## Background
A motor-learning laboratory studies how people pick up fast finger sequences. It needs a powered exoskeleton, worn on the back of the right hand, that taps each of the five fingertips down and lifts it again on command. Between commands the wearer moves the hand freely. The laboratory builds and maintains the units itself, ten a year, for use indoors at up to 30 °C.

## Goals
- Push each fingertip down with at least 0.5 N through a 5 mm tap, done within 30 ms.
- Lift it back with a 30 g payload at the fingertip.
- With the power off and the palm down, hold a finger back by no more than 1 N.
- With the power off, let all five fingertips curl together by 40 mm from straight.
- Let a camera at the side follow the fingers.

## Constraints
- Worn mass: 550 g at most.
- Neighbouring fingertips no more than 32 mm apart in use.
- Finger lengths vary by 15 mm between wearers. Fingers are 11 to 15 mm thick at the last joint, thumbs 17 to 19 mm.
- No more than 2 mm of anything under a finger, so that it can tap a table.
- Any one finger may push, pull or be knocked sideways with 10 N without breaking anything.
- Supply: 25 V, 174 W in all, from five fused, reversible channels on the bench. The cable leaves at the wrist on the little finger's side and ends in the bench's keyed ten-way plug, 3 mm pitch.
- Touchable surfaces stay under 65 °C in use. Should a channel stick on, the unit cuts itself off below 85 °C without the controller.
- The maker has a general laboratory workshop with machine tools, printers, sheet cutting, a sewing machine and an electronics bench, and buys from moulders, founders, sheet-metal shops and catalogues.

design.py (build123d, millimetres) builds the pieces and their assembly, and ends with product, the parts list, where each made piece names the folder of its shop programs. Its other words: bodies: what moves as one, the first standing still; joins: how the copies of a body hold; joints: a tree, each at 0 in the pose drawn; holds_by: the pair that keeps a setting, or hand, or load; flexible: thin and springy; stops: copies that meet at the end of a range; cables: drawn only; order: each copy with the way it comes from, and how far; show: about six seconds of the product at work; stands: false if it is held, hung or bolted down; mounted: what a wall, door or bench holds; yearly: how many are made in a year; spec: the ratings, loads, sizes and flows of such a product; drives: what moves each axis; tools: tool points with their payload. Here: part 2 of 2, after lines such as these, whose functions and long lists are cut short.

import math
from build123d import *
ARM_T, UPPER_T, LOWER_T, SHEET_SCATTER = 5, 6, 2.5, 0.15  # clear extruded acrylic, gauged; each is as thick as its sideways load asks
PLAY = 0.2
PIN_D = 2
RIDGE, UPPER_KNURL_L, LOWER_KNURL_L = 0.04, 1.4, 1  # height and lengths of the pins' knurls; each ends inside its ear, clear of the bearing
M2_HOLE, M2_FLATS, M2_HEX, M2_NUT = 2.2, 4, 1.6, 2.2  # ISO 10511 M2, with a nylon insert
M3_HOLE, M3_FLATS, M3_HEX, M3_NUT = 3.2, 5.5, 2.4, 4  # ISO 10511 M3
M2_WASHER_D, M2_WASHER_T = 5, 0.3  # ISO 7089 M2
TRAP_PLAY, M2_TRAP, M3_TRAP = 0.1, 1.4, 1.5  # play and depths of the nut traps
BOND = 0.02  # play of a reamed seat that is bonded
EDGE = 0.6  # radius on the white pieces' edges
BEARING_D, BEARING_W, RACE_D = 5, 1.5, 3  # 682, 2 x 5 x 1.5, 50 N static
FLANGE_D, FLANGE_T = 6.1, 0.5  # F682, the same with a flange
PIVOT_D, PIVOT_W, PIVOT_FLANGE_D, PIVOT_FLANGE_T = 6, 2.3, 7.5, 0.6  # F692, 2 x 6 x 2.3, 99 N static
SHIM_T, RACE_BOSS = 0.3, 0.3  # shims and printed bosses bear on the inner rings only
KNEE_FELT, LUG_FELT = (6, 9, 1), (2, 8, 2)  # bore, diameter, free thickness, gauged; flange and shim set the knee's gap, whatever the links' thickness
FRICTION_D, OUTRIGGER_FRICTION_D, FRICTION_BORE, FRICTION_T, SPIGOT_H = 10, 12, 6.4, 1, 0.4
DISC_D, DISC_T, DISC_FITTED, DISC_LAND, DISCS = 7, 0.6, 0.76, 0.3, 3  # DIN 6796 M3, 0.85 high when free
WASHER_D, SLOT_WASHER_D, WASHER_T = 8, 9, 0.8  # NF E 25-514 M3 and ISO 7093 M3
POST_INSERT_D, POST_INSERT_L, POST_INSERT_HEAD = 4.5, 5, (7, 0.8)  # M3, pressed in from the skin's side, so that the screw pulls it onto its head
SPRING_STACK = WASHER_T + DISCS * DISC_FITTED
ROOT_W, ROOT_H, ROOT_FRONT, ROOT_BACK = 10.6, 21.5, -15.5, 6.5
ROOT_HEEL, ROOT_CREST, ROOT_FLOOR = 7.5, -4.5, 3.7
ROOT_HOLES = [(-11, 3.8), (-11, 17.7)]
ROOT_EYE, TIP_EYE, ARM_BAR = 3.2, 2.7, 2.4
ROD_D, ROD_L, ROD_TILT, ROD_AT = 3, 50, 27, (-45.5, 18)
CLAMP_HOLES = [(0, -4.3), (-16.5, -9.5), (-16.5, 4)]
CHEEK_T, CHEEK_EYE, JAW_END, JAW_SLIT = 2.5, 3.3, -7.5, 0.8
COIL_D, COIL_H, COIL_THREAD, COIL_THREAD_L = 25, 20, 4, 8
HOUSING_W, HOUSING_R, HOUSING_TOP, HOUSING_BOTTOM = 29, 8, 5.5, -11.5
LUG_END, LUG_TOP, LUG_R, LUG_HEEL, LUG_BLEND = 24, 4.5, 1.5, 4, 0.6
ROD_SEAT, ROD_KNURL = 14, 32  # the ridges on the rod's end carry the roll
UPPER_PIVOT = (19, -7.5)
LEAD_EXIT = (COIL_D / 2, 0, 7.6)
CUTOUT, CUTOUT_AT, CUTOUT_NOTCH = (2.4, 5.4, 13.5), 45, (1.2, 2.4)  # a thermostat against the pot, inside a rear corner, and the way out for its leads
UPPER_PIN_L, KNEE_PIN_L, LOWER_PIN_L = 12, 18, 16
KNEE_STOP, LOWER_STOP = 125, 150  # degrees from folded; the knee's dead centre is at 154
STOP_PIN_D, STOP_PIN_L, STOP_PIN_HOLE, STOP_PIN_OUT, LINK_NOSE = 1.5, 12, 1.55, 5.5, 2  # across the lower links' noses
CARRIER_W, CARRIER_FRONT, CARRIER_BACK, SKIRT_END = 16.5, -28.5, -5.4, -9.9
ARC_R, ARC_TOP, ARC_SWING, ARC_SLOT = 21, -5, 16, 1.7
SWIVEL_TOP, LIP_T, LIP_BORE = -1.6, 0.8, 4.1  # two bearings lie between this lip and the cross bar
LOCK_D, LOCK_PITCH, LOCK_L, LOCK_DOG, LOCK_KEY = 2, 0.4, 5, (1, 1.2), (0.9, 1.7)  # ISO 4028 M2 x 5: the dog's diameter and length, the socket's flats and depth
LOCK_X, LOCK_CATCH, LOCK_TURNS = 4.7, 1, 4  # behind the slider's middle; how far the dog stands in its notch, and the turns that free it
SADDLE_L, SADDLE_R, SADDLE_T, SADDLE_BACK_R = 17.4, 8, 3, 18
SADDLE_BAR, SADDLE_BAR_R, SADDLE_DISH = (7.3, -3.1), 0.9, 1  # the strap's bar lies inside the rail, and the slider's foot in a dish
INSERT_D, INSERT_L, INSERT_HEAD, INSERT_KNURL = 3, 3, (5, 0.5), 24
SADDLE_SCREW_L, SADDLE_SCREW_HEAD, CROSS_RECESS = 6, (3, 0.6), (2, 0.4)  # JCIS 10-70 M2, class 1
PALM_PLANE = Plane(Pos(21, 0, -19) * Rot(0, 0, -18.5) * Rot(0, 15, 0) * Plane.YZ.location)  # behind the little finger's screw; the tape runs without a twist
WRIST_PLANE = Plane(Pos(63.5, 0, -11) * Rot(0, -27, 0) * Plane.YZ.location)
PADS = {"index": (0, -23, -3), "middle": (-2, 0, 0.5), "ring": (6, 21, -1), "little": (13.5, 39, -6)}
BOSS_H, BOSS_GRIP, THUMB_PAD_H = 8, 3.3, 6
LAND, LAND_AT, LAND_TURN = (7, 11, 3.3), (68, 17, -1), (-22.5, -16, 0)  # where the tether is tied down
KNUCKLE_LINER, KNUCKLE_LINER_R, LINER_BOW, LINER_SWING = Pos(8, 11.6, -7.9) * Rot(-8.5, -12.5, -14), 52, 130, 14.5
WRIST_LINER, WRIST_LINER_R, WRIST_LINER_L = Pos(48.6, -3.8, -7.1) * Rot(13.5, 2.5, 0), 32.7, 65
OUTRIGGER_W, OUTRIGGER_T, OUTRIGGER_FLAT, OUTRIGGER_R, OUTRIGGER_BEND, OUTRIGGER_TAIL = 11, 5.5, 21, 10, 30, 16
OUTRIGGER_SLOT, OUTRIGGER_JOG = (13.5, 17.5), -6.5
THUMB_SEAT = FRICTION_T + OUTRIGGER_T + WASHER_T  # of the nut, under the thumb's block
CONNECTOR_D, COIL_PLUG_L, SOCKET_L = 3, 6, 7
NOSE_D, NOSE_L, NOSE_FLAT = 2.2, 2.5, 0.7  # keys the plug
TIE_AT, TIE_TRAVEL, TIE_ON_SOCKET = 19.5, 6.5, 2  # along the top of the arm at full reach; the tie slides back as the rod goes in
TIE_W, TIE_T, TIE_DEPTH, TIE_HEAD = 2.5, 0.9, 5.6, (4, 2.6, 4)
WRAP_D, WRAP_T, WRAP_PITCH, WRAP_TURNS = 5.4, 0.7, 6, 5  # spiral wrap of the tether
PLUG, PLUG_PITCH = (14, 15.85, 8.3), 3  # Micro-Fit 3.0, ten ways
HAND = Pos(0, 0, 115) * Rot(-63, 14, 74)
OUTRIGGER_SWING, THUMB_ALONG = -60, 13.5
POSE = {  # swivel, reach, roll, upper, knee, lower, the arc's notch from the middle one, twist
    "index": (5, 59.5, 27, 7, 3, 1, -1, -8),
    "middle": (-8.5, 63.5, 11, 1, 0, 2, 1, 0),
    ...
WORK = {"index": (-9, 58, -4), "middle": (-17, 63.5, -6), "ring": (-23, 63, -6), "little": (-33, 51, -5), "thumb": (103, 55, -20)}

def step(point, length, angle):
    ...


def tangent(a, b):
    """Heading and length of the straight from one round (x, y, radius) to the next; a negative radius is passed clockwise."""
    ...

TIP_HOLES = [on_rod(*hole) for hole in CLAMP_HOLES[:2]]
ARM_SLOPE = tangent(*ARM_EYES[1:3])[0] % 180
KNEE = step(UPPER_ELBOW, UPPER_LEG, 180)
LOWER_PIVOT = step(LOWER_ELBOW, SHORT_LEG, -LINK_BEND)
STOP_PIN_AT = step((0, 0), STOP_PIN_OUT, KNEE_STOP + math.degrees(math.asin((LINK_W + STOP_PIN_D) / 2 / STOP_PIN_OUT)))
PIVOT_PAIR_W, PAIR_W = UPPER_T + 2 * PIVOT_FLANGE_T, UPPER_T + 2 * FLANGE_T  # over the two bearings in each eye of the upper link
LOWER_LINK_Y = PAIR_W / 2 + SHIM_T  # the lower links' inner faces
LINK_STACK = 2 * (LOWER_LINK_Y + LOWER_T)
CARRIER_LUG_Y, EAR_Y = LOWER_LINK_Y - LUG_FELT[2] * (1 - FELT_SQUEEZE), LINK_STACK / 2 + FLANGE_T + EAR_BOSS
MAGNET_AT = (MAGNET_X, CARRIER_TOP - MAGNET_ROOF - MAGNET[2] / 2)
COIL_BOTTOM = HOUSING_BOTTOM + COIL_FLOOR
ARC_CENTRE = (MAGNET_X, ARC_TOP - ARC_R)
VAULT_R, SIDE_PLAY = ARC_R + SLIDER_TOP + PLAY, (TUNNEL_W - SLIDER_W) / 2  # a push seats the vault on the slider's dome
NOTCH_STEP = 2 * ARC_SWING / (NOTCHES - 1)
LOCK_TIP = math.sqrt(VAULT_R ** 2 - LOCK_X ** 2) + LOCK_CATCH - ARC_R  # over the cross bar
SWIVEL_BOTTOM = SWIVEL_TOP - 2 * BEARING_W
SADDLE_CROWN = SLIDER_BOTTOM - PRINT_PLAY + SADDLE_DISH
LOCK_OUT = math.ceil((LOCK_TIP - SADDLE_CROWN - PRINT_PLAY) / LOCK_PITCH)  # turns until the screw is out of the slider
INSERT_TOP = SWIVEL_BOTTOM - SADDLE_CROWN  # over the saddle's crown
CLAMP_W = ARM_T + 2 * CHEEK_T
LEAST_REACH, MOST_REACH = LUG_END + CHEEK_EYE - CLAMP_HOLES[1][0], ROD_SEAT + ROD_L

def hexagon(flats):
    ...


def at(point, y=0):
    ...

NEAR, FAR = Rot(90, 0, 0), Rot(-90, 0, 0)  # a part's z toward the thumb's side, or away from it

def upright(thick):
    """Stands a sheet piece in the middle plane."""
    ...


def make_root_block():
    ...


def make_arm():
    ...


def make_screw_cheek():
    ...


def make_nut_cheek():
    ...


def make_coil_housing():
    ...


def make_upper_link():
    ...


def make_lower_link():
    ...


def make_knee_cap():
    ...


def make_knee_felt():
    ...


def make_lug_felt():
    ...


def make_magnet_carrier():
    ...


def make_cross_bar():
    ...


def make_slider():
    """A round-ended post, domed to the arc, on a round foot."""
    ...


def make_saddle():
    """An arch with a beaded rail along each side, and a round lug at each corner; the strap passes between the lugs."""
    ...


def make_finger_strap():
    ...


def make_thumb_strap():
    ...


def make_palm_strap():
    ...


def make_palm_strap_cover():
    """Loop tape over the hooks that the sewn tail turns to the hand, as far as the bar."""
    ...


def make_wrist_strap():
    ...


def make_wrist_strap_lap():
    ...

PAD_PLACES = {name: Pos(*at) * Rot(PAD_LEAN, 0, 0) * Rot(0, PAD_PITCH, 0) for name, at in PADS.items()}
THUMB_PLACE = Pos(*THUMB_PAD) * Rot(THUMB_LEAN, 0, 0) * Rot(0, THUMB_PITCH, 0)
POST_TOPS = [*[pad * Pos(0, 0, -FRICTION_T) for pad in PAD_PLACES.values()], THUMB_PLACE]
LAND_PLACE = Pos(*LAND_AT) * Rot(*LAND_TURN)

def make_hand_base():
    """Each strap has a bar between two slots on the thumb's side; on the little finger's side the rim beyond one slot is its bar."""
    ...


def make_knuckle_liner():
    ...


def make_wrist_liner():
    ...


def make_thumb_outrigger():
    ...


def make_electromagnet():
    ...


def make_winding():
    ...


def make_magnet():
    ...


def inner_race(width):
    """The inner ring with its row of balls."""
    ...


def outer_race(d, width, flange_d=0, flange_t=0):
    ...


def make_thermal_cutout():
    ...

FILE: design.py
def dowel(d, length):
    with BuildPart() as pin:
        Cylinder(d / 2, length, align=(Align.CENTER, Align.CENTER, Align.MIN))
        chamfer(pin.edges().filter_by(GeomType.CIRCLE), d / 10)
    return pin.part


def ridged_pin(d, length, count, start, end):
    """A pin whose ridges, between start and end, bite into the nylon."""
    with BuildPart() as pin:
        add(dowel(d, length))
        with BuildSketch(Plane.XY.offset(start)):
            with PolarLocations(d / 2 - RIDGE, count):
                RegularPolygon(2 * RIDGE, 4)
        extrude(amount=end - start)
    return pin.part


def knurled_pin(length, knurl):
    return ridged_pin(PIN_D, length, 16, length - knurl - PIN_D / 10, length - PIN_D / 10)


def screw(d, length, head_d, head_h, key, button=False):
    with BuildPart() as bolt:
        Cylinder(head_d / 2, head_h, align=(Align.CENTER, Align.CENTER, Align.MIN))
        fillet(bolt.edges().sort_by(Axis.Z)[-1], head_h * 0.85 if button else d / 10)
        Cylinder(d / 2, length, align=(Align.CENTER, Align.CENTER, Align.MAX))
        chamfer(bolt.edges().sort_by(Axis.Z)[0], d * 0.12)
        with BuildSketch(Plane.XY.offset(head_h)):
            add(hexagon(key))
        extrude(amount=-head_h * 0.55, mode=Mode.SUBTRACT)
    return bolt.part


def lock_nut(d, flats, hex_height, height):
    with BuildPart() as nut:
        extrude(hexagon(flats), amount=hex_height)
        with Locations((0, 0, hex_height)):
            Cone(0.95 * flats / 2, 0.8 * flats / 2, height - hex_height, align=(Align.CENTER, Align.CENTER, Align.MIN))
        Hole(d / 2)
    return nut.part


def nut(d, flats, height):
    with BuildPart() as plain:
        extrude(hexagon(flats), amount=height)
        Hole(d / 2)
    return plain.part


def make_disc_spring():
    """As fitted, on its outer rim."""
    bore, rim, cone = M3_HOLE / 2, DISC_D / 2, DISC_FITTED - DISC_T
    with BuildPart() as disc:
        with BuildSketch(Plane.XZ):
            Polygon((bore, cone), (rim - DISC_LAND, 0), (rim, 0), (rim, DISC_T), (bore + DISC_LAND, DISC_FITTED), (bore, DISC_FITTED), align=None)
        revolve(axis=Axis.Z)
    return disc.part


def make_saddle_screw():
    (head_d, head_h), (span, slot) = SADDLE_SCREW_HEAD, CROSS_RECESS
    with BuildPart() as bolt:
        Cylinder(head_d / 2, head_h, align=(Align.CENTER, Align.CENTER, Align.MIN))
        fillet(bolt.edges().sort_by(Axis.Z)[-1], head_h / 2)
        Cylinder(PIN_D / 2, SADDLE_SCREW_L, align=(Align.CENTER, Align.CENTER, Align.MAX))
        chamfer(bolt.edges().sort_by(Axis.Z)[0], PIN_D / 10)
        with BuildSketch(Plane.XY.offset(head_h)):
            Rectangle(span, slot)
            Rectangle(slot, span)
        extrude(amount=-slot, mode=Mode.SUBTRACT)
    return bolt.part


def make_lock_screw():
    """Hangs under z = 0, dog up."""
    (dog_d, dog_l), (flats, depth) = LOCK_DOG, LOCK_KEY
    with BuildPart() as grub:
        with Locations((0, 0, -dog_l)):
            Cylinder(LOCK_D / 2, LOCK_L - dog_l, align=(Align.CENTER, Align.CENTER, Align.MAX))
        chamfer(grub.edges().sort_by(Axis.Z)[0], LOCK_D / 10)
        chamfer(grub.edges().sort_by(Axis.Z)[-1], (LOCK_D - dog_d) / 2)
        Cylinder(dog_d / 2, dog_l, align=(Align.CENTER, Align.CENTER, Align.MAX))
        with BuildSketch(Plane.XY.offset(-LOCK_L)):
            add(hexagon(flats))
        extrude(amount=depth, mode=Mode.SUBTRACT)
    return grub.part


def headed_insert(thread_d, d, length, head, plain):
    """Hangs under z = 0, head down; it is knurled from its head to so far from its end."""
    with BuildPart() as insert:
        Cylinder(d / 2, length, align=(Align.CENTER, Align.CENTER, Align.MAX))
        with Locations((0, 0, -length)):
            Cylinder(head[0] / 2, head[1], align=(Align.CENTER, Align.CENTER, Align.MIN))
        with BuildSketch(Plane.XY.offset(head[1] - length)):
            with PolarLocations(d / 2 - RIDGE, INSERT_KNURL):
                RegularPolygon(2 * RIDGE, 4)
        extrude(amount=length - head[1] - plain)
        Hole(thread_d / 2)
    return insert.part


def washer(bore, d, thick):
    with BuildPart() as ring:
        Cylinder(d / 2, thick, align=(Align.CENTER, Align.CENTER, Align.MIN))
        Hole(bore / 2)
    return ring.part


def connector_half(length, nose):
    """The sleeve of a plug or socket, from the face where they meet; the keyed nose is added or taken out."""
    with BuildPart() as half:
        with BuildSketch(Plane.YZ):
            Circle(CONNECTOR_D / 2)
        extrude(amount=length)
        chamfer(half.edges().filter_by(GeomType.CIRCLE), 0.1)
        with BuildSketch(Plane.YZ):
            Circle(NOSE_D / 2)
            with Locations((0, NOSE_FLAT)):
                Rectangle(NOSE_D, NOSE_D, align=(Align.CENTER, Align.MIN), mode=Mode.SUBTRACT)
        extrude(amount=NOSE_L, mode=nose)
    return half.part


def cable_tie(d, width, depth, head_at):
    """Round a bundle of that diameter and the bar under it."""
    slope = tangent((width / 2, -d / 2, 0), (0, 0, d / 2))[0]
    y, z = step((0, 0), d / 2, slope - 90)
    with BuildPart() as tie:
        with BuildSketch(Plane.YZ) as loop:
            with BuildLine():
                ThreePointArc((y, z), (0, d / 2), (-y, z))
                Polyline((-y, z), (-width / 2, -d / 2), (-width / 2, -d / 2 - depth), (width / 2, -d / 2 - depth), (width / 2, -d / 2), (y, z))
            make_face()
            inside = loop.sketch_local
            offset(amount=TIE_T)
            with Locations((-width / 2 - PLAY, head_at)):
                Rectangle(TIE_HEAD[1], TIE_HEAD[2], align=(Align.MAX, Align.CENTER))
            add(inside, mode=Mode.SUBTRACT)
        extrude(amount=TIE_W / 2, both=True)
    return tie.part


def make_spiral_wrap():
    radius = (WRAP_D - WRAP_T) / 2
    with BuildPart() as wrap:
        with BuildLine() as turns:
            Helix(WRAP_PITCH, WRAP_PITCH * WRAP_TURNS, radius)
        with BuildSketch(Plane.XZ):
            with Locations((radius, 0)):
                Rectangle(WRAP_T, WRAP_PITCH * 0.7)
        sweep(path=turns.line, is_frenet=True)
    return wrap.part


def make_plug():
    length, width, height = PLUG
    with BuildPart() as plug:
        Box(length, width, height, align=(Align.MIN, Align.CENTER, Align.MIN))
        fillet(plug.edges().filter_by(Axis.X), 0.8)
        with Locations((length / 2, 0, height)):  # latch
            Box(length / 2, 2, 1.5, align=(Align.MIN, Align.CENTER, Align.MIN))
        with BuildSketch(Plane.YZ.offset(length)):
            with Locations((0, height / 2)):
                with GridLocations(PLUG_PITCH, PLUG_PITCH, 5, 2):
                    Rectangle(1.4, 1.4)
        extrude(amount=-length / 3, mode=Mode.SUBTRACT)
    return plug.part


# Where everything stands
OUTRIGGER = HAND * THUMB_PLACE * Pos(0, 0, FRICTION_T) * Rot(0, 0, OUTRIGGER_SWING)


class Module:
    """The frames of one finger's module, from the root out."""

    def __init__(self, number, name):
        self.number, self.name = number, name
        self.swivel, self.reach, self.roll, self.upper_angle, self.knee_angle, self.lower_angle, notch, self.twist = POSE[name]
        self.arc_angle = notch * NOTCH_STEP
        pad = HAND * PAD_PLACES[name] if name in PADS else OUTRIGGER * Pos(THUMB_ALONG, OUTRIGGER_JOG, OUTRIGGER_T + FRICTION_T)
        self.arm = pad * Rot(0, 0, self.swivel)
        self.clamp = self.arm * at(ROD_AT) * Rot(0, -ROD_TILT, 0)
        tie_back = min(MOST_REACH - self.reach, TIE_TRAVEL)
        self.spare_lead = MOST_REACH - self.reach - tie_back
        self.tie = self.arm * at(TIP_HOLES[0]) * Rot(0, -ARM_SLOPE, 0) * Pos(TIE_AT + tie_back, 0, TIP_EYE + CONNECTOR_D / 2)
        self.socket = self.tie * Pos(-TIE_ON_SOCKET, 0, 0)
        self.housing = self.clamp * Pos(-self.reach, 0, 0) * Rot(self.roll, 0, 0)
        self.upper = self.housing * at(UPPER_PIVOT) * Rot(0, -self.upper_angle, 0)
        self.lower = self.upper * at(KNEE) * Rot(0, self.knee_angle, 0)
        self.carrier = self.lower * at(LOWER_PIVOT) * Rot(0, -self.lower_angle, 0)
        self.slider = self.carrier * at(ARC_CENTRE) * Rot(0, self.arc_angle, 0) * Pos(0, 0, ARC_R)
        self.lock = self.slider * Pos(LOCK_X, 0, LOCK_TIP)
        self.saddle = self.slider * Pos(0, 0, SADDLE_CROWN) * Rot(0, 0, self.twist)
        self.cutout = self.housing * Rot(0, 0, CUTOUT_AT) * Pos(COIL_D / 2, 0, COIL_BOTTOM)
        # The upper link has a pair in each eye, flanges outward. The pair at the housing bears 0.48 N m of tilt, 5.2 N sideways at the fingertip with the guide wide open;
        # the knee's pair bears 0.27 N m, at half that lever. Each lower link has one bearing, its flange toward the carrier's ear
        self.pivots = [self.upper * side * Pos(0, 0, (PIVOT_PAIR_W - PIVOT_W) / 2) for side in (NEAR, FAR)]
        self.swivels = [self.slider * Pos(0, 0, SWIVEL_BOTTOM + (k + 0.5) * BEARING_W) for k in range(2)]
        self.bearings = [*[self.lower * side * Pos(0, 0, (PAIR_W - BEARING_W) / 2) for side in (NEAR, FAR)],
                         *[self.lower * at(LOWER_PIVOT) * side * Pos(0, 0, LINK_STACK / 2 + FLANGE_T - BEARING_W / 2) for side in (NEAR, FAR)]]

    def one(self, piece):
        return f"{piece}-{self.number}"

    def all(self, piece, count):
        return [f"{piece}-{(self.number - 1) * count + k + 1}" for k in range(count)]


MODULES = [Module(k + 1, name) for k, name in enumerate(POSE)]
FINGERS, THUMB = MODULES[:4], MODULES[4]
SPRING_SEATS = [*[m.arm * Pos(0, 0, ROOT_FLOOR) for m in MODULES], OUTRIGGER * Pos(0, 0, BOSS_GRIP)]
DISC_PLACES = [Pos(0, 0, WASHER_T + (k + k % 2) * DISC_FITTED) * Rot(180 * (k % 2), 0, 0) for k in range(DISCS)]
TETHER = HAND * LAND_PLACE * Pos(0, 0, WRAP_D / 2)
WRAP_PLACE = TETHER * Pos(-WRAP_PITCH / 2, 0, 0)
PLUG_PLACE = Pos(22, 88, 0) * Rot(0, 0, 60)

if __name__ == "__main__":
    root_block, arm, screw_cheek, nut_cheek = make_root_block(), make_arm(), make_screw_cheek(), make_nut_cheek()
    housing, electromagnet, winding, magnet = make_coil_housing(), make_electromagnet(), make_winding(), make_magnet()
    upper_link, lower_link, cap, cutout = make_upper_link(), make_lower_link(), make_knee_cap(), make_thermal_cutout()
    carrier, slider, saddle, finger_strap = make_magnet_carrier(), make_slider(), make_saddle(), make_finger_strap()
    coil_plug, socket = connector_half(-COIL_PLUG_L, Mode.ADD), connector_half(SOCKET_L, Mode.SUBTRACT)
    tie, tether_tie = cable_tie(CONNECTOR_D, ARM_T, TIE_DEPTH, -TIE_HEAD[2]), cable_tie(WRAP_D, WRAP_D, LAND[2], 0)
    swivel_screw, thumb_screw = screw(3, 14, 5.7, 1.65, 2, button=True), screw(3, 18, 5.7, 1.65, 2, button=True)
    arm_screw, clamp_screw, jaw_screw = screw(3, 14, 5.5, 3, 2.5), screw(2, 12, 3.8, 2, 1.5), screw(2, 14, 3.8, 2, 1.5)
    m3_nut, m2_nut = lock_nut(3, M3_FLATS, M3_HEX, M3_NUT), lock_nut(2, M2_FLATS, M2_HEX, M2_NUT)
    rod = ridged_pin(ROD_D, ROD_L, ROD_KNURL, ROD_D / 10, LUG_END - ROD_SEAT - 1)

    knee_pin, stop_pin, upper_pin, lower_pin = dowel(PIN_D, KNEE_PIN_L), dowel(STOP_PIN_D, STOP_PIN_L), knurled_pin(UPPER_PIN_L, UPPER_KNURL_L), knurled_pin(LOWER_PIN_L, LOWER_KNURL_L)
    friction_washer, shim, disc = washer(FRICTION_BORE, FRICTION_D, FRICTION_T), washer(PIN_D + BOND, RACE_D, SHIM_T), make_disc_spring()
    seat_washer, jaw_washer = washer(M3_HOLE, WASHER_D, WASHER_T), washer(M2_HOLE, M2_WASHER_D, M2_WASHER_T)
    saddle_screw, lock_screw, cross_bar, knee_felt, lug_felt = make_saddle_screw(), make_lock_screw(), make_cross_bar(), make_knee_felt(), make_lug_felt()
    saddle_insert = headed_insert(2, INSERT_D, INSERT_L, INSERT_HEAD, INSERT_TOP + SADDLE_DISH + PLAY)
    post_insert = headed_insert(3, POST_INSERT_D, POST_INSERT_L, POST_INSERT_HEAD, EDGE)
    pivot_outer, pivot_inner = outer_race(PIVOT_D, PIVOT_W, PIVOT_FLANGE_D, PIVOT_FLANGE_T), inner_race(PIVOT_W)
    outer_ring, inner_ring = outer_race(BEARING_D, BEARING_W, FLANGE_D, FLANGE_T), inner_race(BEARING_W)
    swivel_outer, swivel_inner = outer_race(BEARING_D, BEARING_W), inner_race(BEARING_W)
    loop = Plane.YZ.location  # its free end on the little finger's side
    assembly = Compound(children=[
        HAND * make_hand_base(),  # Hand base-1
        HAND * KNUCKLE_LINER * make_knuckle_liner(),  # Knuckle liner-1
        HAND * WRIST_LINER * make_wrist_liner(),  # Wrist liner-1
        OUTRIGGER * make_thumb_outrigger(),  # Thumb outrigger-1
        SPRING_SEATS[-1] * Pos(0, 0, SPRING_STACK) * swivel_screw,  # Outrigger screw-1
        OUTRIGGER * Pos(0, 0, -FRICTION_T) * washer(FRICTION_BORE, OUTRIGGER_FRICTION_D, FRICTION_T),  # Outrigger friction washer-1
        THUMB.arm * Pos(0, 0, ROOT_FLOOR + SPRING_STACK) * thumb_screw,  # Slot screw-1
        THUMB.arm * Pos(0, 0, -THUMB_SEAT) * washer(M3_HOLE, SLOT_WASHER_D, WASHER_T),  # Slot washer-1
        THUMB.arm * Pos(0, 0, -THUMB_SEAT) * Rot(180, 0, 0) * nut(3, M3_FLATS, M3_HEX),  # Slot nut-1
        HAND * PALM_PLANE.location * make_palm_strap(),  # Palm strap-1
        HAND * PALM_PLANE.location * make_palm_strap_cover(),  # Palm strap cover-1
        HAND * WRIST_PLANE.location * make_wrist_strap(),  # Wrist strap-1
        HAND * WRIST_PLANE.location * make_wrist_strap_lap(),  # Wrist strap lap-1
        WRAP_PLACE * Rot(0, 90, 0) * make_spiral_wrap(),  # Spiral wrap-1
        TETHER * tether_tie,  # Tether tie-1
        PLUG_PLACE * make_plug(),  # Plug-1
        *[m.arm * root_block for m in MODULES],  # Root block
        *[m.arm * Pos(0, 0, -FRICTION_T) * friction_washer for m in MODULES],  # Friction washer
        *[seat * seat_washer for seat in SPRING_SEATS],  # Seat washer
        *[seat * place * disc for seat in SPRING_SEATS for place in DISC_PLACES],  # Disc spring
        *[m.arm * Pos(0, 0, ROOT_FLOOR + SPRING_STACK) * swivel_screw for m in FINGERS],  # Swivel screw
        *[HAND * place * post_insert for place in POST_TOPS],  # Post insert
        *[m.arm * upright(ARM_T) * arm for m in MODULES],  # Arm
        *[m.arm * at(hole, -ROOT_W / 2) * NEAR * arm_screw for m in MODULES for hole in ROOT_HOLES],  # Arm screw
        *[m.arm * at(hole, ROOT_W / 2 - M3_TRAP) * FAR * Rot(0, 0, 30) * m3_nut for m in MODULES for hole in ROOT_HOLES],  # Arm nut
        *[m.clamp * screw_cheek for m in MODULES],  # Screw cheek
        *[m.clamp * nut_cheek for m in MODULES],  # Nut cheek
        *[m.clamp * at(hole, -CLAMP_W / 2) * NEAR * clamp_screw for m in MODULES for hole in CLAMP_HOLES[:2]],  # Clamp screw
        *[m.clamp * at(hole, CLAMP_W / 2 - M2_TRAP) * FAR * m2_nut for m in MODULES for hole in CLAMP_HOLES[:2]],  # Clamp nut
        *[m.clamp * at(CLAMP_HOLES[2]) * side * Pos(0, 0, CLAMP_W / 2) * jaw_washer for m in MODULES for side in (NEAR, FAR)],  # Jaw washer
        *[m.clamp * at(CLAMP_HOLES[2], -CLAMP_W / 2 - M2_WASHER_T) * NEAR * jaw_screw for m in MODULES],  # Jaw screw
        *[m.clamp * at(CLAMP_HOLES[2], CLAMP_W / 2 + M2_WASHER_T) * FAR * m2_nut for m in MODULES],  # Jaw nut
        *[m.socket * coil_plug for m in MODULES],  # Coil plug
        *[m.socket * socket for m in MODULES],  # Lead socket
        *[m.tie * tie for m in MODULES],  # Cable tie
        *[m.housing * Pos(ROD_SEAT, 0, 0) * Rot(0, 90, 0) * rod for m in MODULES],  # Rod
        *[m.housing * housing for m in MODULES],  # Coil housing
        *[m.housing * electromagnet for m in MODULES],  # Electromagnet
        *[m.housing * winding for m in MODULES],  # Electromagnet winding
        *[m.cutout * cutout for m in MODULES],  # Thermal cutout
        *[m.upper * Pos(0, UPPER_PIN_L / 2, 0) * NEAR * upper_pin for m in MODULES],  # Upper pin
        *[m.upper * upright(UPPER_T) * upper_link for m in MODULES],  # Upper link
        *[place * pivot_outer for m in MODULES for place in m.pivots],  # Pivot outer ring
        *[place * pivot_inner for m in MODULES for place in m.pivots],  # Pivot inner ring
        *[place * outer_ring for m in MODULES for place in m.bearings],  # Bearing outer ring
        *[place * inner_ring for m in MODULES for place in m.bearings],  # Bearing inner ring
        *[m.lower * Pos(0, KNEE_PIN_L / 2, 0) * NEAR * knee_pin for m in MODULES],  # Knee pin
        *[m.lower * side * Pos(0, 0, PAIR_W / 2) * shim for m in MODULES for side in (NEAR, FAR)],  # Knee shim
        *[m.lower * side * Pos(0, 0, (UPPER_T / 2 + LOWER_LINK_Y - KNEE_FELT[2]) / 2) * knee_felt for m in MODULES for side in (NEAR, FAR)],  # Knee felt
        *[m.lower * Pos(0, side * (LOWER_LINK_Y + LOWER_T / 2), 0) * upright(LOWER_T) * lower_link for m in MODULES for side in (-1, 1)],  # Lower link
        *[m.lower * at(STOP_PIN_AT, STOP_PIN_L / 2) * NEAR * stop_pin for m in MODULES],  # Stop pin
        *[m.lower * way * Pos(0, 0, LINK_STACK / 2) * cap for m in MODULES for way in (NEAR, FAR)],  # Knee cap
        *[m.carrier * Pos(0, LOWER_PIN_L - CARRIER_W / 2, 0) * NEAR * lower_pin for m in MODULES],  # Lower pin
        *[m.carrier * carrier for m in MODULES],  # Magnet carrier
        *[m.carrier * side * Pos(0, 0, (CARRIER_LUG_Y + LOWER_LINK_Y - LUG_FELT[2]) / 2) * lug_felt for m in MODULES for side in (NEAR, FAR)],  # Lug felt
        *[m.carrier * at(MAGNET_AT) * magnet for m in MODULES],  # Magnet
        *[m.slider * slider for m in MODULES],  # Slider
        *[m.slider * cross_bar for m in MODULES],  # Cross bar
        *[m.lock * lock_screw for m in MODULES],  # Lock screw
        *[place * swivel_outer for m in MODULES for place in m.swivels],  # Swivel outer ring
        *[place * swivel_inner for m in MODULES for place in m.swivels],  # Swivel inner ring
        *[m.slider * Pos(0, 0, SWIVEL_TOP) * saddle_screw for m in MODULES],  # Saddle screw
        *[m.saddle * Pos(0, 0, INSERT_TOP) * saddle_insert for m in MODULES],  # Saddle insert
        *[m.saddle * saddle for m in MODULES],  # Saddle
        *[m.saddle * loop * finger_strap for m in FINGERS],  # Finger strap
        THUMB.saddle * loop * make_thumb_strap(),  # Thumb strap-1
    ])


def spot(frame, *xyz):
    return [round(v, 3) for v in (frame * Pos(*xyz)).position]


def way(frame, *xyz):
    return [round(v, 5) for v in ((frame * Pos(*xyz)).position - frame.position).normalized()]


def put(copies, frame, direction, travel):
    return {"put": [copies] if isinstance(copies, str) else copies, "from": way(frame, *direction), "travel": travel}


X, Y, Z, BACK_X, BACK_Y, BACK_Z = (1, 0, 0), (0, 1, 0), (0, 0, 1), (-1, 0, 0), (0, -1, 0), (0, 0, -1)
TAP, FOLDED_PUSH, END_PUSH = 5, 1.8, 0.68  # mm, N, N
FINGER_FORCE = 10  # N, of a finger that straightens against the folded guide
LEVER = -(KNEE[0] + LOWER_PIVOT[0] + MAGNET_AT[0]) / 1000  # m from the upper pivot to the magnet's middle
UPPER_RANGE, KNEE_RANGE, LOWER_RANGE = (0, 65), (0, KNEE_STOP), (0, LOWER_STOP)
SWIVEL_RANGE, THUMB_SWIVEL_RANGE, ROLL_RANGE, TWIST_RANGE = 20, 30, 45, 25
# Each swivel is slackened from outside, set, and its screw drawn two thirds of a turn past snug: 600 N, which the disc springs keep at 500 once the nylon has settled (13 MPa
# under the washer, 22 under the insert's head). On its friction washer (0.6 at a radius of 4.2) it then holds 1.25 N m, the outrigger's 1.4. The straightening finger asks
# 0.48 as worn and 0.91 at full roll; its tilt of 0.94 unloads the washer's front edge, and the block would rock at 2.5. The swivels have no stops: they turn until their module meets another or the tether.
SWIVELS = {"index": (-SWIVEL_RANGE, 40), "middle": (-SWIVEL_RANGE, SWIVEL_RANGE), "ring": (-SWIVEL_RANGE, SWIVEL_RANGE),
           "little": (-140, SWIVEL_RANGE), "outrigger": (-40, SWIVEL_RANGE)}
OUTRIGGER_WASHER = "Outrigger friction washer-1"
POST_INSERTS = [f"Post insert-{k + 1}" for k in range(len(POST_TOPS))]


def strap_of(m):
    return "Thumb strap-1" if m is THUMB else m.one("Finger strap")


def rings_of(m):
    """Outer and inner rings: the pairs at the upper pivot, the knee and the lower pivot."""
    return [m.all(f"Pivot {ring} ring", len(m.pivots)) + m.all(f"Bearing {ring} ring", len(m.bearings)) for ring in ("outer", "inner")]


def springs_of(number):
    return [f"Seat washer-{number}", *[f"Disc spring-{(number - 1) * DISCS + k + 1}" for k in range(DISCS)]]


def bodies_of(m):
    """A finger's swivel screw stays with the base; the thumb's slides along the outrigger with its block."""
    outer, inner = rings_of(m)
    each = lambda *pieces: [m.one(piece) for piece in pieces]
    pairs = lambda *pieces: [copy for piece in pieces for copy in m.all(piece, 2)]
    return {
        f"{m.name} arm": each("Root block", "Friction washer", "Arm", "Screw cheek", "Nut cheek", "Jaw screw", "Jaw nut", "Coil plug", "Lead socket", "Cable tie")
        + pairs("Arm screw", "Arm nut", "Clamp screw", "Clamp nut", "Jaw washer") + ["Slot screw-1", "Slot washer-1", "Slot nut-1", *springs_of(m.number)] * (m is THUMB),
        f"{m.name} coil": each("Coil housing", "Rod", "Electromagnet", "Electromagnet winding", "Thermal cutout", "Upper pin") + inner[:2],
        f"{m.name} upper link": each("Upper link") + outer[:4],
        f"{m.name} lower links": each("Knee pin", "Stop pin") + pairs("Lower link", "Knee cap", "Knee shim", "Knee felt") + inner[2:4] + outer[4:],
        f"{m.name} carrier": each("Magnet carrier", "Magnet", "Lower pin") + pairs("Lug felt") + inner[4:],
        f"{m.name} slider": each("Slider", "Cross bar") + pairs("Swivel outer ring"),
        f"{m.name} lock screw": each("Lock screw"),
        f"{m.name} saddle": each("Saddle", "Saddle screw", "Saddle insert") + pairs("Swivel inner ring") + [strap_of(m)],
    }


def joins_of(m):
    """Glue is two-part epoxy, which doesn't craze acrylic; the felts have an adhesive back, and the saddle's screw gets thread lock. The guide goes together dry: its pins slip through their bearings, and are driven out to change a part.
    The lower pin is pressed until its knurled end is flush with the carrier."""
    links = m.all("Lower link", 2)
    pairs = [("Rod", "Coil housing", "press"), ("Electromagnet", "Coil housing", "glue"), ("Thermal cutout", "Coil housing", "glue"), ("Upper pin", "Coil housing", "press"),
             ("Magnet", "Magnet carrier", "glue"), ("Lower pin", "Magnet carrier", "press"), ("Saddle insert", "Saddle", "press"), ("Cross bar", "Slider", "glue"),
             ("Cable tie", "Arm", "tie"), ("Cable tie", "Lead socket", "tie"), ("Coil plug", "Lead socket", "press")]
    return [*[[m.one(a), m.one(b), how] for a, b, how in pairs],
            *[[race, seat, "press"] for race, seat in zip(rings_of(m)[0], [m.one("Upper link")] * 4 + links)],
            *[[race, m.one("Slider"), "glue"] for race in m.all("Swivel outer ring", 2)],
            *[[felt, plate, "glue"] for felt, plate in zip(m.all("Knee felt", 2), links)],
            *[[felt, m.one("Magnet carrier"), "glue"] for felt in m.all("Lug felt", 2)],
            *[[m.one("Knee pin"), cap, "press"] for cap in m.all("Knee cap", 2)],
            *[[m.one("Stop pin"), plate, "glue"] for plate in links],
            [strap_of(m), m.one("Saddle"), "sew"]]


def set_for_work(m):
    swivel, reach, roll = WORK[m.name]
    return {f"{m.name} root" + ".turn" * (m is THUMB): swivel - m.swivel, f"{m.name} rod.slide": reach - m.reach, f"{m.name} rod.turn": m.roll - roll}


AT_WORK = {joint: value for m in MODULES for joint, value in set_for_work(m).items()}


def less(ends, angle):
    return [end - angle for end in ends]


def joints_of(m):
    arm, coil, upper, lower, carrier, slider, lock, saddle = bodies_of(m)
    joint = lambda name, kind, on, moves, frame, axis, travel, **more: {
        "name": f"{m.name} {name}", "type": kind, "on": on, "moves": moves, "at": spot(frame, 0, 0, 0), "axis": way(frame, *axis), "range": travel, **more}
    spread = {f"{other.name} root": math.copysign(SWIVEL_RANGE, m.number - other.number) for other in FINGERS if m in FINGERS and other is not m}  # its neighbours make way while it is set
    if m is THUMB:
        root = joint("root", "turn-slide", "outrigger", arm, m.arm * Rot(0, 0, -m.swivel), X,
                     {"slide": less(OUTRIGGER_SLOT, THUMB_ALONG), "turn": [-THUMB_SWIVEL_RANGE, THUMB_SWIVEL_RANGE]}, about=way(m.arm, *Z), holds_by=[m.one("Friction washer"), "Thumb outrigger-1"])
    else:
        root = joint("root", "hinge", "base", arm, m.arm, Z, list(SWIVELS[m.name]), holds_by=[m.one("Friction washer"), "Hand base-1"], after=spread)
    return [
        root,
        # Roll, twist and the thumb's swivel have no stops: these are their working ranges
        joint("rod", "turn-slide", arm, coil, m.clamp * Pos(JAW_END, 0, 0), BACK_X, {"slide": less((LEAST_REACH, MOST_REACH), m.reach), "turn": [-ROLL_RANGE, ROLL_RANGE]},
              holds_by=[m.one("Rod"), m.one("Screw cheek")], comes_out=True, after=spread),
        joint("upper", "hinge", coil, upper, m.upper, BACK_Y, less(UPPER_RANGE, m.upper_angle)),
        # With the arc locked, the finger in the saddle fixes all three pivots, and with them the magnet's path and tilt; the felts bear no more than the guide's own weight
        joint("knee", "hinge", upper, lower, m.lower, Y, less(KNEE_RANGE, m.knee_angle), holds_by=[m.all("Knee felt", 2)[0], m.one("Upper link")], after={**AT_WORK, f"{m.name} upper": 15}),
        joint("lower", "hinge", lower, carrier, m.carrier, BACK_Y, less(LOWER_RANGE, m.lower_angle), holds_by=[m.all("Lug felt", 2)[0], m.all("Lower link", 2)[0]],
              after={**AT_WORK, f"{m.name} upper": 15, f"{m.name} knee": 45}),
        # The cross slide is always free; the arc turns only with the lock screw backed out of its notch
        joint("nail", "turn-slide", carrier, slider, m.carrier * at(ARC_CENTRE), Y, {"slide": [-SIDE_PLAY, SIDE_PLAY], "turn": less((-ARC_SWING, ARC_SWING), m.arc_angle)},
              holds_by=[m.one("Lock screw"), m.one("Magnet carrier")], after={f"{m.name} lock": -360 * LOCK_TURNS}),
        # The lock screw is run in to the notch's floor and turned back half a turn
        joint("lock", "screw", slider, lock, m.lock, Z, [-360 * LOCK_OUT, 0], pitch=LOCK_PITCH, comes_out=True),
        # With the slider at an end of its arc, the saddle's rails meet the skirts after half this twist
        joint("twist", "hinge", slider, saddle, m.saddle, Z, less((-TWIST_RANGE, TWIST_RANGE), m.twist), holds_by="load"),
    ]


def stops_of(m):
    upper, lower, carrier = m.one("Upper link"), m.all("Lower link", 2)[0], m.one("Magnet carrier")
    meetings = [("upper", -m.upper_angle, upper, m.one("Coil housing")),
                ("knee", -m.knee_angle, upper, carrier), ("knee", KNEE_STOP - m.knee_angle, upper, m.one("Stop pin")),
                ("lower", -m.lower_angle, lower, carrier), ("lower", LOWER_STOP - m.lower_angle, lower, carrier)]
    return [{"joint": f"{m.name} {joint}", "at": angle, "between": [a, b]} for joint, angle, a, b in meetings]


def group(m, name, first, *steps):
    return {"group": f"{m.name} {name}", "steps": [{"put": [first]}, *steps]}


def head_steps(m):
    """Coil, guide, carrier and saddle are put together aside. The knee is stacked on its pin, against the first cap."""
    bearing = [list(pair) for pair in zip(*rings_of(m))]
    (near_link, far_link), (near_cap, far_cap), (near_shim, far_shim), (near_felt, far_felt) = (m.all(piece, 2) for piece in ("Lower link", "Knee cap", "Knee shim", "Knee felt"))
    inward, up = Vector(way(m.cutout, *BACK_X)), Vector(way(m.cutout, *Z))
    return [
        group(m, "upper", m.one("Upper link"), *[put(bearing[k], m.upper, Y if k % 2 else BACK_Y, 5) for k in range(4)]),
        group(m, "near link", near_link, put(bearing[4], m.upper, BACK_Y, 5), put(near_felt, m.upper, Y, 5)),
        group(m, "far link", far_link, put(bearing[5], m.upper, Y, 5), put(far_felt, m.upper, BACK_Y, 5), put(m.one("Stop pin"), m.upper, BACK_Y, 5)),
        group(m, "guide", far_cap, put(m.one("Knee pin"), m.upper, BACK_Y, 5),
              *[put(part, m.upper, BACK_Y, KNEE_PIN_L) for part in (f"@{m.name} far link", far_shim, f"@{m.name} upper", near_shim, f"@{m.name} near link", near_cap)]),
        group(m, "saddle", m.one("Saddle"), put(m.one("Saddle insert"), m.saddle, BACK_Z, 6)),
        group(m, "nail", m.one("Slider"), *[put(list(rings), m.slider, Z, 8) for rings in zip(m.all("Swivel outer ring", 2), m.all("Swivel inner ring", 2))],
              put(f"@{m.name} saddle", m.slider, BACK_Z, 5), put(m.one("Saddle screw"), m.slider, Z, 10)),
        group(m, "magnet", m.one("Magnet carrier"), put(m.one("Magnet"), m.carrier, Y, 15), put(m.all("Lug felt", 2), m.carrier, Z, 10),
              put(f"@{m.name} nail", m.slider, BACK_Z, 10), put(m.one("Cross bar"), m.carrier, BACK_Y, 22), put(m.one("Lock screw"), m.slider, BACK_Z, 15)),
        group(m, "head", m.one("Coil housing"), put(m.one("Rod"), m.housing, X, 12),
              {"put": [m.one("Thermal cutout")], "path": [list(inward * 5), list(up * COIL_H)]},
              put([m.one("Electromagnet"), m.one("Electromagnet winding")], m.housing, Z, 18),
              put(f"@{m.name} guide", m.housing, BACK_Z, 12), put(m.one("Upper pin"), m.housing, BACK_Y, 14),
              put(f"@{m.name} magnet", m.carrier, BACK_Z, 12), put(m.one("Lower pin"), m.housing, BACK_Y, 18)),
    ]


def module_steps(m):
    """Each module is finished on the bench: the rod is laid in its vee before the clamp is closed."""
    near_washer, far_washer = m.all("Jaw washer", 2)
    return [*head_steps(m), group(
        m, "module", m.one("Root block"),
        put(m.one("Arm"), m.arm, BACK_X, 12),
        put(m.all("Arm nut", 2), m.arm, Y, 5),
        put(m.all("Arm screw", 2), m.arm, BACK_Y, 16),
        put(m.one("Nut cheek"), m.arm, Y, 5),
        put(f"@{m.name} head", m.arm, BACK_Y, 10),
        put(m.one("Screw cheek"), m.arm, BACK_Y, 5),
        put(m.all("Clamp nut", 2), m.arm, Y, 5),
        put(m.all("Clamp screw", 2), m.arm, BACK_Y, 14),
        put(near_washer, m.arm, BACK_Y, 5), put(m.one("Jaw screw"), m.arm, BACK_Y, 16),
        put(far_washer, m.arm, Y, 5), put(m.one("Jaw nut"), m.arm, Y, 5),
        put(m.one("Friction washer"), m.arm, BACK_Z, 5),
        *[put(part, m.arm, BACK_Y, ROOT_W) for part in springs_of(m.number)])]


ORDER = [
    {"put": ["Hand base-1"]},
    *[put(copy, HAND * top, BACK_Z, 20) for copy, top in zip(POST_INSERTS, POST_TOPS)],
    *[s for m in FINGERS[::-1] for s in (*module_steps(m), put(f"@{m.name} module", m.arm, Z, 20), put(m.one("Swivel screw"), m.arm, Z, 25))],
    *module_steps(THUMB),
    group(THUMB, "support", "Thumb outrigger-1", put("@thumb module", THUMB.arm, Z, 10), put("Slot screw-1", THUMB.arm, Z, 30),
          put("Slot washer-1", THUMB.arm, BACK_Z, 6), put("Slot nut-1", THUMB.arm, BACK_Z, 6), put(OUTRIGGER_WASHER, OUTRIGGER, BACK_Z, 5),
          *[put(part, OUTRIGGER, Z, 8) for part in springs_of(len(SPRING_SEATS))]),
    put("@thumb support", OUTRIGGER, Z, 15),
    put("Outrigger screw-1", OUTRIGGER, Z, 18),
    *[put(m.one("Lead socket"), m.socket, Z, 10) for m in MODULES],
    {"put": [m.one("Cable tie") for m in MODULES], "in_place": "tied"},
    *[put(m.one("Coil plug"), m.socket, BACK_X, 3) for m in MODULES],
    put("Knuckle liner-1", HAND * KNUCKLE_LINER, BACK_Z, 10), put("Wrist liner-1", HAND * WRIST_LINER, BACK_Z, 10),
    {"put": [strap_of(m) for m in MODULES], "in_place": "threaded"},
    *[{"put": [strap], "in_place": "threaded"} for strap in ("Palm strap-1", "Palm strap cover-1", "Wrist strap-1", "Wrist strap lap-1")],
    {"put": ["Spiral wrap-1"], "in_place": "wound"},
    {"put": ["Tether tie-1"], "in_place": "tied"},
    {"put": ["Plug-1"], "from": [0, 0, 1], "travel": 10},
]

LEAD_D, SLEEVE_D, TETHER_LEAD_D, CUTOUT_LEAD_D = 1.2, 2.6, 0.9, 0.6
LEAD_ARCHES = {"index": (38, -4, 28), "middle": (36, 8, 26), "ring": (36, 18, 21), "little": (42, 28, 18), "thumb": (46, -12, 12)}
LEAD_COLOURS = {"index": ("black", "violet"), "middle": ("black", "white"), "ring": ("white", "black"), "little": ("black", "white"), "thumb": ("violet", "white")}


def leads_of(m):
    """Red from the coil and blue from its cutout to their plug on the arm; thinner leads from the socket there over the base, under the tether's tie, to the ten-way plug."""
    coil, arm = f"{m.name} coil", f"{m.name} arm"
    point = lambda body, frame, xyz, heading=X: [body, spot(frame, *xyz), way(frame, *heading)]
    x, _, z = LEAD_EXIT
    rise = 2 * math.sqrt(m.spare_lead)  # all coils have leads of one length: they arch and swing wider until the rod is drawn right out
    leads = [{"d": SLEEVE_D, "finish": "#e8552a plastic", "through": [point(coil, m.housing, LEAD_EXIT), point(coil, m.housing, (LUG_END, 0, z))]}]
    for side, end in ((1, (x + LEAD_D, LEAD_D / 2, z)), (-1, (x, LEAD_D, z))):  # from the cutout to the blue lead, and to the winding
        leads.append({"d": CUTOUT_LEAD_D, "finish": "white plastic", "through": [
            point(coil, m.cutout, (CUTOUT_NOTCH[0] / 2, side * CUTOUT_LEAD_D, CUTOUT[2]), Z), point(coil, m.cutout, (CUTOUT_NOTCH[0] / 2, side * CUTOUT_LEAD_D, HOUSING_TOP - COIL_BOTTOM), Z),
            point(coil, m.housing * Rot(0, 0, CUTOUT_AT / 2), (x + 1 + side * CUTOUT_LEAD_D / 2, 0, z), BACK_Y), point(coil, m.housing, end, BACK_Y)]})
    for side, colour, thin in zip((-1, 1), ("red", "#1f35a8"), LEAD_COLOURS[m.name]):
        y = side * LEAD_D / 2
        leads.append({"d": LEAD_D, "finish": f"{colour} plastic", "through": [
            point(coil, m.housing, (x + LEAD_D * (side > 0), y, z)), point(coil, m.housing, (LUG_END, y, z)),
            point(arm, m.clamp, (rise - 16, y + 1 + rise, z + LEAD_D / 2 + rise), (1, 0.2, -0.1)), point(arm, m.clamp, (1 + rise, y + 3 + rise, 1.8), (1, -0.05, -0.55 - rise / 10)),
            point(arm, m.socket, (-COIL_PLUG_L, y, 0))]})
        k = 2 * m.number - 2 + (side > 0)
        slot = ((k // 2 - 2) * PLUG_PITCH, PLUG[2] / 2 + side * PLUG_PITCH / 2)
        bundle = step((0, 0), (WRAP_D - TETHER_LEAD_D) / 2 - WRAP_T, 36 * k)
        ax, ay, az = LEAD_ARCHES[m.name]
        leads.append({"d": TETHER_LEAD_D, "finish": f"{thin} plastic", "through": [
            point(arm, m.socket, (SOCKET_L, y, 0)), point(arm, m.arm, (-6, y, ROOT_H + 2), (1, 0, -0.1)),
            point("base", HAND, (ax, ay + y, az), (1, 0.3, -0.1) if m is not THUMB else (0.2, 1, 0.3)),
            point("base", WRAP_PLACE, (-WRAP_PITCH / 2, *bundle)), point("base", WRAP_PLACE, (WRAP_PITCH * (WRAP_TURNS + 0.5), *bundle)),
            point("base", PLUG_PLACE, (0, *slot))]})
    return leads


def bend(modules, angle, seconds):
    """These fingers carry their magnets down the coil's axis, so many degrees of the upper pivot from the folded guide; guide and saddle follow."""
    moves = lambda m: {"upper": angle - m.upper_angle, "knee": 2 * angle - m.knee_angle, "lower": angle - m.lower_angle, "twist": 0.2 * angle - m.twist}
    return {"move": {f"{m.name} {joint}": round(value, 1) for m in modules for joint, value in moves(m).items()}, "seconds": seconds}


TAP_ANGLE = math.degrees(math.asin(TAP / (LOWER_PIVOT[0] - KNEE[0])))
CLOSED = 45  # the wearer's own bend and return, with the current off
TAP_STROKES = [(TAP_ANGLE, 0.03), (TAP_ANGLE, 0.1), (0, 0.05)]  # seconds of push, of rest without current, and of lift
READY = AT_WORK | bend(MODULES, 0, 0)["move"]


def printed(folder):
    return {"folder": folder, "material": "PA12", "finish": "white plastic"}


def clear(folder):
    return {"folder": folder, "material": "acrylic", "finish": "clear"}


def webbing(folder, finish):
    # At the wrist the inner tape has its hooks outward, and the lap its loops inward, so that no hooks meet the skin
    return {"folder": folder, "material": "fabric", "finish": finish}


COIL = "electromagnet 25 x 20, 18 ohms, 12 V 8 W, pulsed at 25 V"
PIVOT, BEARING, SWIVEL = "flanged ball bearing F692 2x6x2.3", "flanged ball bearing F682 2x5x1.5", "ball bearing 682 2x5x1.5"
steel = lambda name, **more: {"bought": name, "finish": "stainless steel", **more}
thread = lambda male, d, pitch, end: [{"male": male, "d": d, "pitch": pitch, "from": [0, 0, 0], "to": [0, 0, end]}]
insert = lambda d, pitch, length: {"bought": f"headed brass press-in insert M{d} x {length}, knurled", "finish": "brass", "material": "brass C360", "threads": thread(False, d, pitch, -length)}

product = {
    "name": "Electromagnetic finger exoskeleton",
    "yearly": 10,
    "pieces": {
        **{name: printed(name.lower().replace(" ", "_")) for name in (
            "Hand base", "Thumb outrigger", "Root block", "Screw cheek", "Nut cheek", "Coil housing", "Knee cap", "Magnet carrier", "Slider", "Cross bar", "Saddle")},
        **{name: clear(name.lower().replace(" ", "_")) for name in ("Arm", "Upper link", "Lower link")},
        **{name: {"folder": name.lower().replace(" ", "_"), "material": "felt", "finish": "white felt"} for name in ("Knuckle liner", "Wrist liner", "Knee felt", "Lug felt")},
        "Finger strap": webbing("finger_strap", "#9a9792 fabric"),
        "Thumb strap": webbing("thumb_strap", "#9a9792 fabric"),
        "Palm strap": webbing("palm_strap", "#8d8780 fabric"),
        "Palm strap cover": webbing("palm_strap_cover", "#8d8780 fabric"),
        "Wrist strap": webbing("wrist_strap", "black fabric"),
        "Wrist strap lap": webbing("wrist_strap_lap", "black fabric"),
        "Electromagnet": {"bought": COIL, "finish": "chrome", "material": "mild steel S235", "grams": 34},
        "Electromagnet winding": {"bought": COIL, "finish": "copper", "material": "copper", "grams": 12},
        "Magnet": {"bought": "neodymium block magnet N52 20 x 10 x 4", "finish": "nickel", "grams": 6},
        "Pivot outer ring": steel(PIVOT, grams=0.27), "Pivot inner ring": steel(PIVOT, grams=0.08),
        "Bearing outer ring": steel(BEARING, grams=0.12), "Bearing inner ring": steel(BEARING, grams=0.05),
        "Knee shim": steel("precision shim 2 x 3 x 0.3", material="stainless steel 304"),
        **{name: {"bought": f"friction washer 6.4 x {d} x 1, stainless steel faced with nitrile on both sides", "finish": "light grey plastic", "material": "stainless steel 304", "grams": grams}
           for name, d, grams in (("Friction washer", FRICTION_D, 0.3), ("Outrigger friction washer", OUTRIGGER_FRICTION_D, 0.5))},
        "Disc spring": steel("disc spring washer DIN 6796 M3, 3.2 x 7 x 0.6", material="stainless spring steel 301"),
        "Seat washer": steel("plain washer NF E 25-514 M3, 3.2 x 8 x 0.8", material="stainless steel 304"),
        "Slot washer": steel("large plain washer ISO 7093 M3, 3.2 x 9 x 0.8", material="stainless steel 304"), "Jaw washer": steel("ISO7089 M2"),
        "Thermal cutout": {"bought": "miniature bimetal thermostat 13.5 x 5.4 x 2.4, opens at 70 C +-5, breaks 2 A inductive at 48 V DC", "finish": "white plastic", "grams": 0.5},
        "Swivel outer ring": steel(SWIVEL, grams=0.1), "Swivel inner ring": steel(SWIVEL, grams=0.05),
        "Rod": steel("hardened knurled pin 3 x 50 h8, knurled at one end", material="stainless steel 420"),
        "Upper pin": steel("knurled pin 2 x 12 h8", material="stainless steel 304"), "Lower pin": steel("knurled pin 2 x 16 h8, knurl 1 long", material="stainless steel 304"),

        "Knee pin": steel("dowel pin 2 x 18 h6", material="stainless steel 304"), "Stop pin": steel("ISO2338 1.5x12"),
        "Saddle screw": steel("precision pan head screw JCIS 10-70 M2 x 6, head 3 x 0.6", material="stainless steel 304", threads=thread(True, 2, 0.4, -SADDLE_SCREW_L)),
        "Lock screw": steel("dog point set screw ISO 4028 M2 x 5", material="stainless steel 304",
                            threads=[{"male": True, "d": LOCK_D, "pitch": -LOCK_PITCH, "from": [0, 0, -LOCK_DOG[1]], "to": [0, 0, -LOCK_L]}]),
        "Saddle insert": insert(2, 0.4, INSERT_L), "Post insert": insert(3, 0.5, POST_INSERT_L),
        "Swivel screw": steel("ISO7380 M3x14"), "Outrigger screw": steel("ISO7380 M3x14"), "Slot screw": steel("ISO7380 M3x18"),
        "Arm screw": steel("ISO4762 M3x14"), "Clamp screw": steel("ISO4762 M2x12"), "Jaw screw": steel("ISO4762 M2x14"),
        "Slot nut": steel("ISO4032 M3"), "Arm nut": steel("ISO10511 M3"), "Clamp nut": steel("ISO10511 M2"), "Jaw nut": steel("ISO10511 M2"),
        "Coil plug": {"bought": "keyed two-way micro connector, plug, 2 A, in heat-shrink", "finish": "black plastic", "grams": 0.15},
        "Lead socket": {"bought": "keyed two-way micro connector, socket, 2 A, in heat-shrink", "finish": "black plastic", "grams": 0.15},
        **{name: {"bought": "cable tie 2.5 mm", "finish": f"{colour} plastic", "material": "PA6", "flexible": True, "grams": 0.1}
           for name, colour in (("Cable tie", "white"), ("Tether tie", "black"))},
        "Spiral wrap": {"bought": "spiral cable wrap 4 mm", "finish": "#b9b7c9 plastic", "material": "HDPE", "flexible": True, "grams": 0.3},
        "Plug": {"bought": "Micro-Fit 3.0 cable plug, 10-way, keyed and latched, 5 A", "finish": "black plastic", "grams": 2},
    },
    "bodies": {"base": ["Hand base-1"], "outrigger": ["Thumb outrigger-1", OUTRIGGER_WASHER], **{name: copies for m in MODULES for name, copies in bodies_of(m).items()}},
    "joins": [*[join for m in MODULES for join in joins_of(m)],
              *[[copy, "Hand base-1", "press"] for copy in POST_INSERTS], *[[liner, "Hand base-1", "glue"] for liner in ("Knuckle liner-1", "Wrist liner-1")],
              ["Tether tie-1", "Hand base-1", "tie"], ["Tether tie-1", "Spiral wrap-1", "tie"], ["Palm strap cover-1", "Palm strap-1", "sew"],
              *[[strap, "Hand base-1", "sew"] for strap in ("Palm strap-1", "Wrist strap-1", "Wrist strap lap-1")]],  # the wrist tapes also hook on each other where they lap
    "joints": [
        {"name": "outrigger", "type": "hinge", "on": "base", "moves": "outrigger", "at": spot(OUTRIGGER, 0, 0, 0), "axis": way(OUTRIGGER, *Z),
         "range": list(SWIVELS["outrigger"]), "holds_by": [OUTRIGGER_WASHER, "Hand base-1"]},
        *[joint for m in MODULES for joint in joints_of(m)]],
    "stops": [stop for m in MODULES for stop in stops_of(m)],
    # Each coil pushes or pulls its magnet straight across the air gap, without gearing. It is a pulse drive of short reach: it lifts the payload from 8 mm down and the
    # empty guide from 11; beyond that the finger moves by itself. It is rated by its push at the tap's end; its peak is at the fold.
    # The force stands here as its moment about the upper pivot with the guide folded
    "drives": [{"joint": f"{m.name} upper", "by": [m.one("Electromagnet"), m.one("Magnet")], "rated": END_PUSH * LEVER, "peak": FOLDED_PUSH * LEVER, "speed": 200} for m in MODULES],
    "tools": [{"on": m.one("Saddle"), "at": spot(m.saddle, 0, 0, -SADDLE_T), "payload_kg": 0.03} for m in MODULES],
    # One rail: 25 V, 7 A, from the bench supply through its fuse and stop switch to five H-bridge channels in the bench box.
    # Each channel drives one coil with up to 1.39 A either way, through two of the plug's contacts, two leads of 26 AWG, the connector on that finger's arm and the cutout on the pot.
    # A drumming pulse of 6.6 mN s takes 6 ms and 0.2 J; a whole tap with the payload, 17 ms down and 35 up, takes 1.6 J. The controller sums the heat, and keeps each coil
    # to a duty of 10% in bursts and to 28 K above the room, which is 1 W in the long run: 58 C in a room of 30, 7 K under the lowest cutout.
    # If a channel sticks on, its slow fuse of 0.5 A opens within 10 s; under any lesser overload the cutout opens. Each channel senses its current, and an open one stops all five
    "cables": [lead for m in MODULES for lead in leads_of(m)],
    "order": ORDER,
    "show": [{"move": READY, "seconds": 1}, *[bend([m], *stroke) for m in MODULES * 2 for stroke in TAP_STROKES],
             bend(MODULES, CLOSED, 1.2), bend(MODULES, 0, 1.2), {"move": dict.fromkeys(READY, 0), "seconds": 1}],
    "spec": {"grams": 452, "volts": 25, "watts": 174,
             "loads": [{"on": m.one("Coil housing"), "newtons": FINGER_FORCE, "way": way(m.housing, *Z), "at": spot(m.housing, 0, 0, COIL_BOTTOM)} for m in MODULES]},
    "stands": False,
    "mounted": ["Hand base-1"],
}
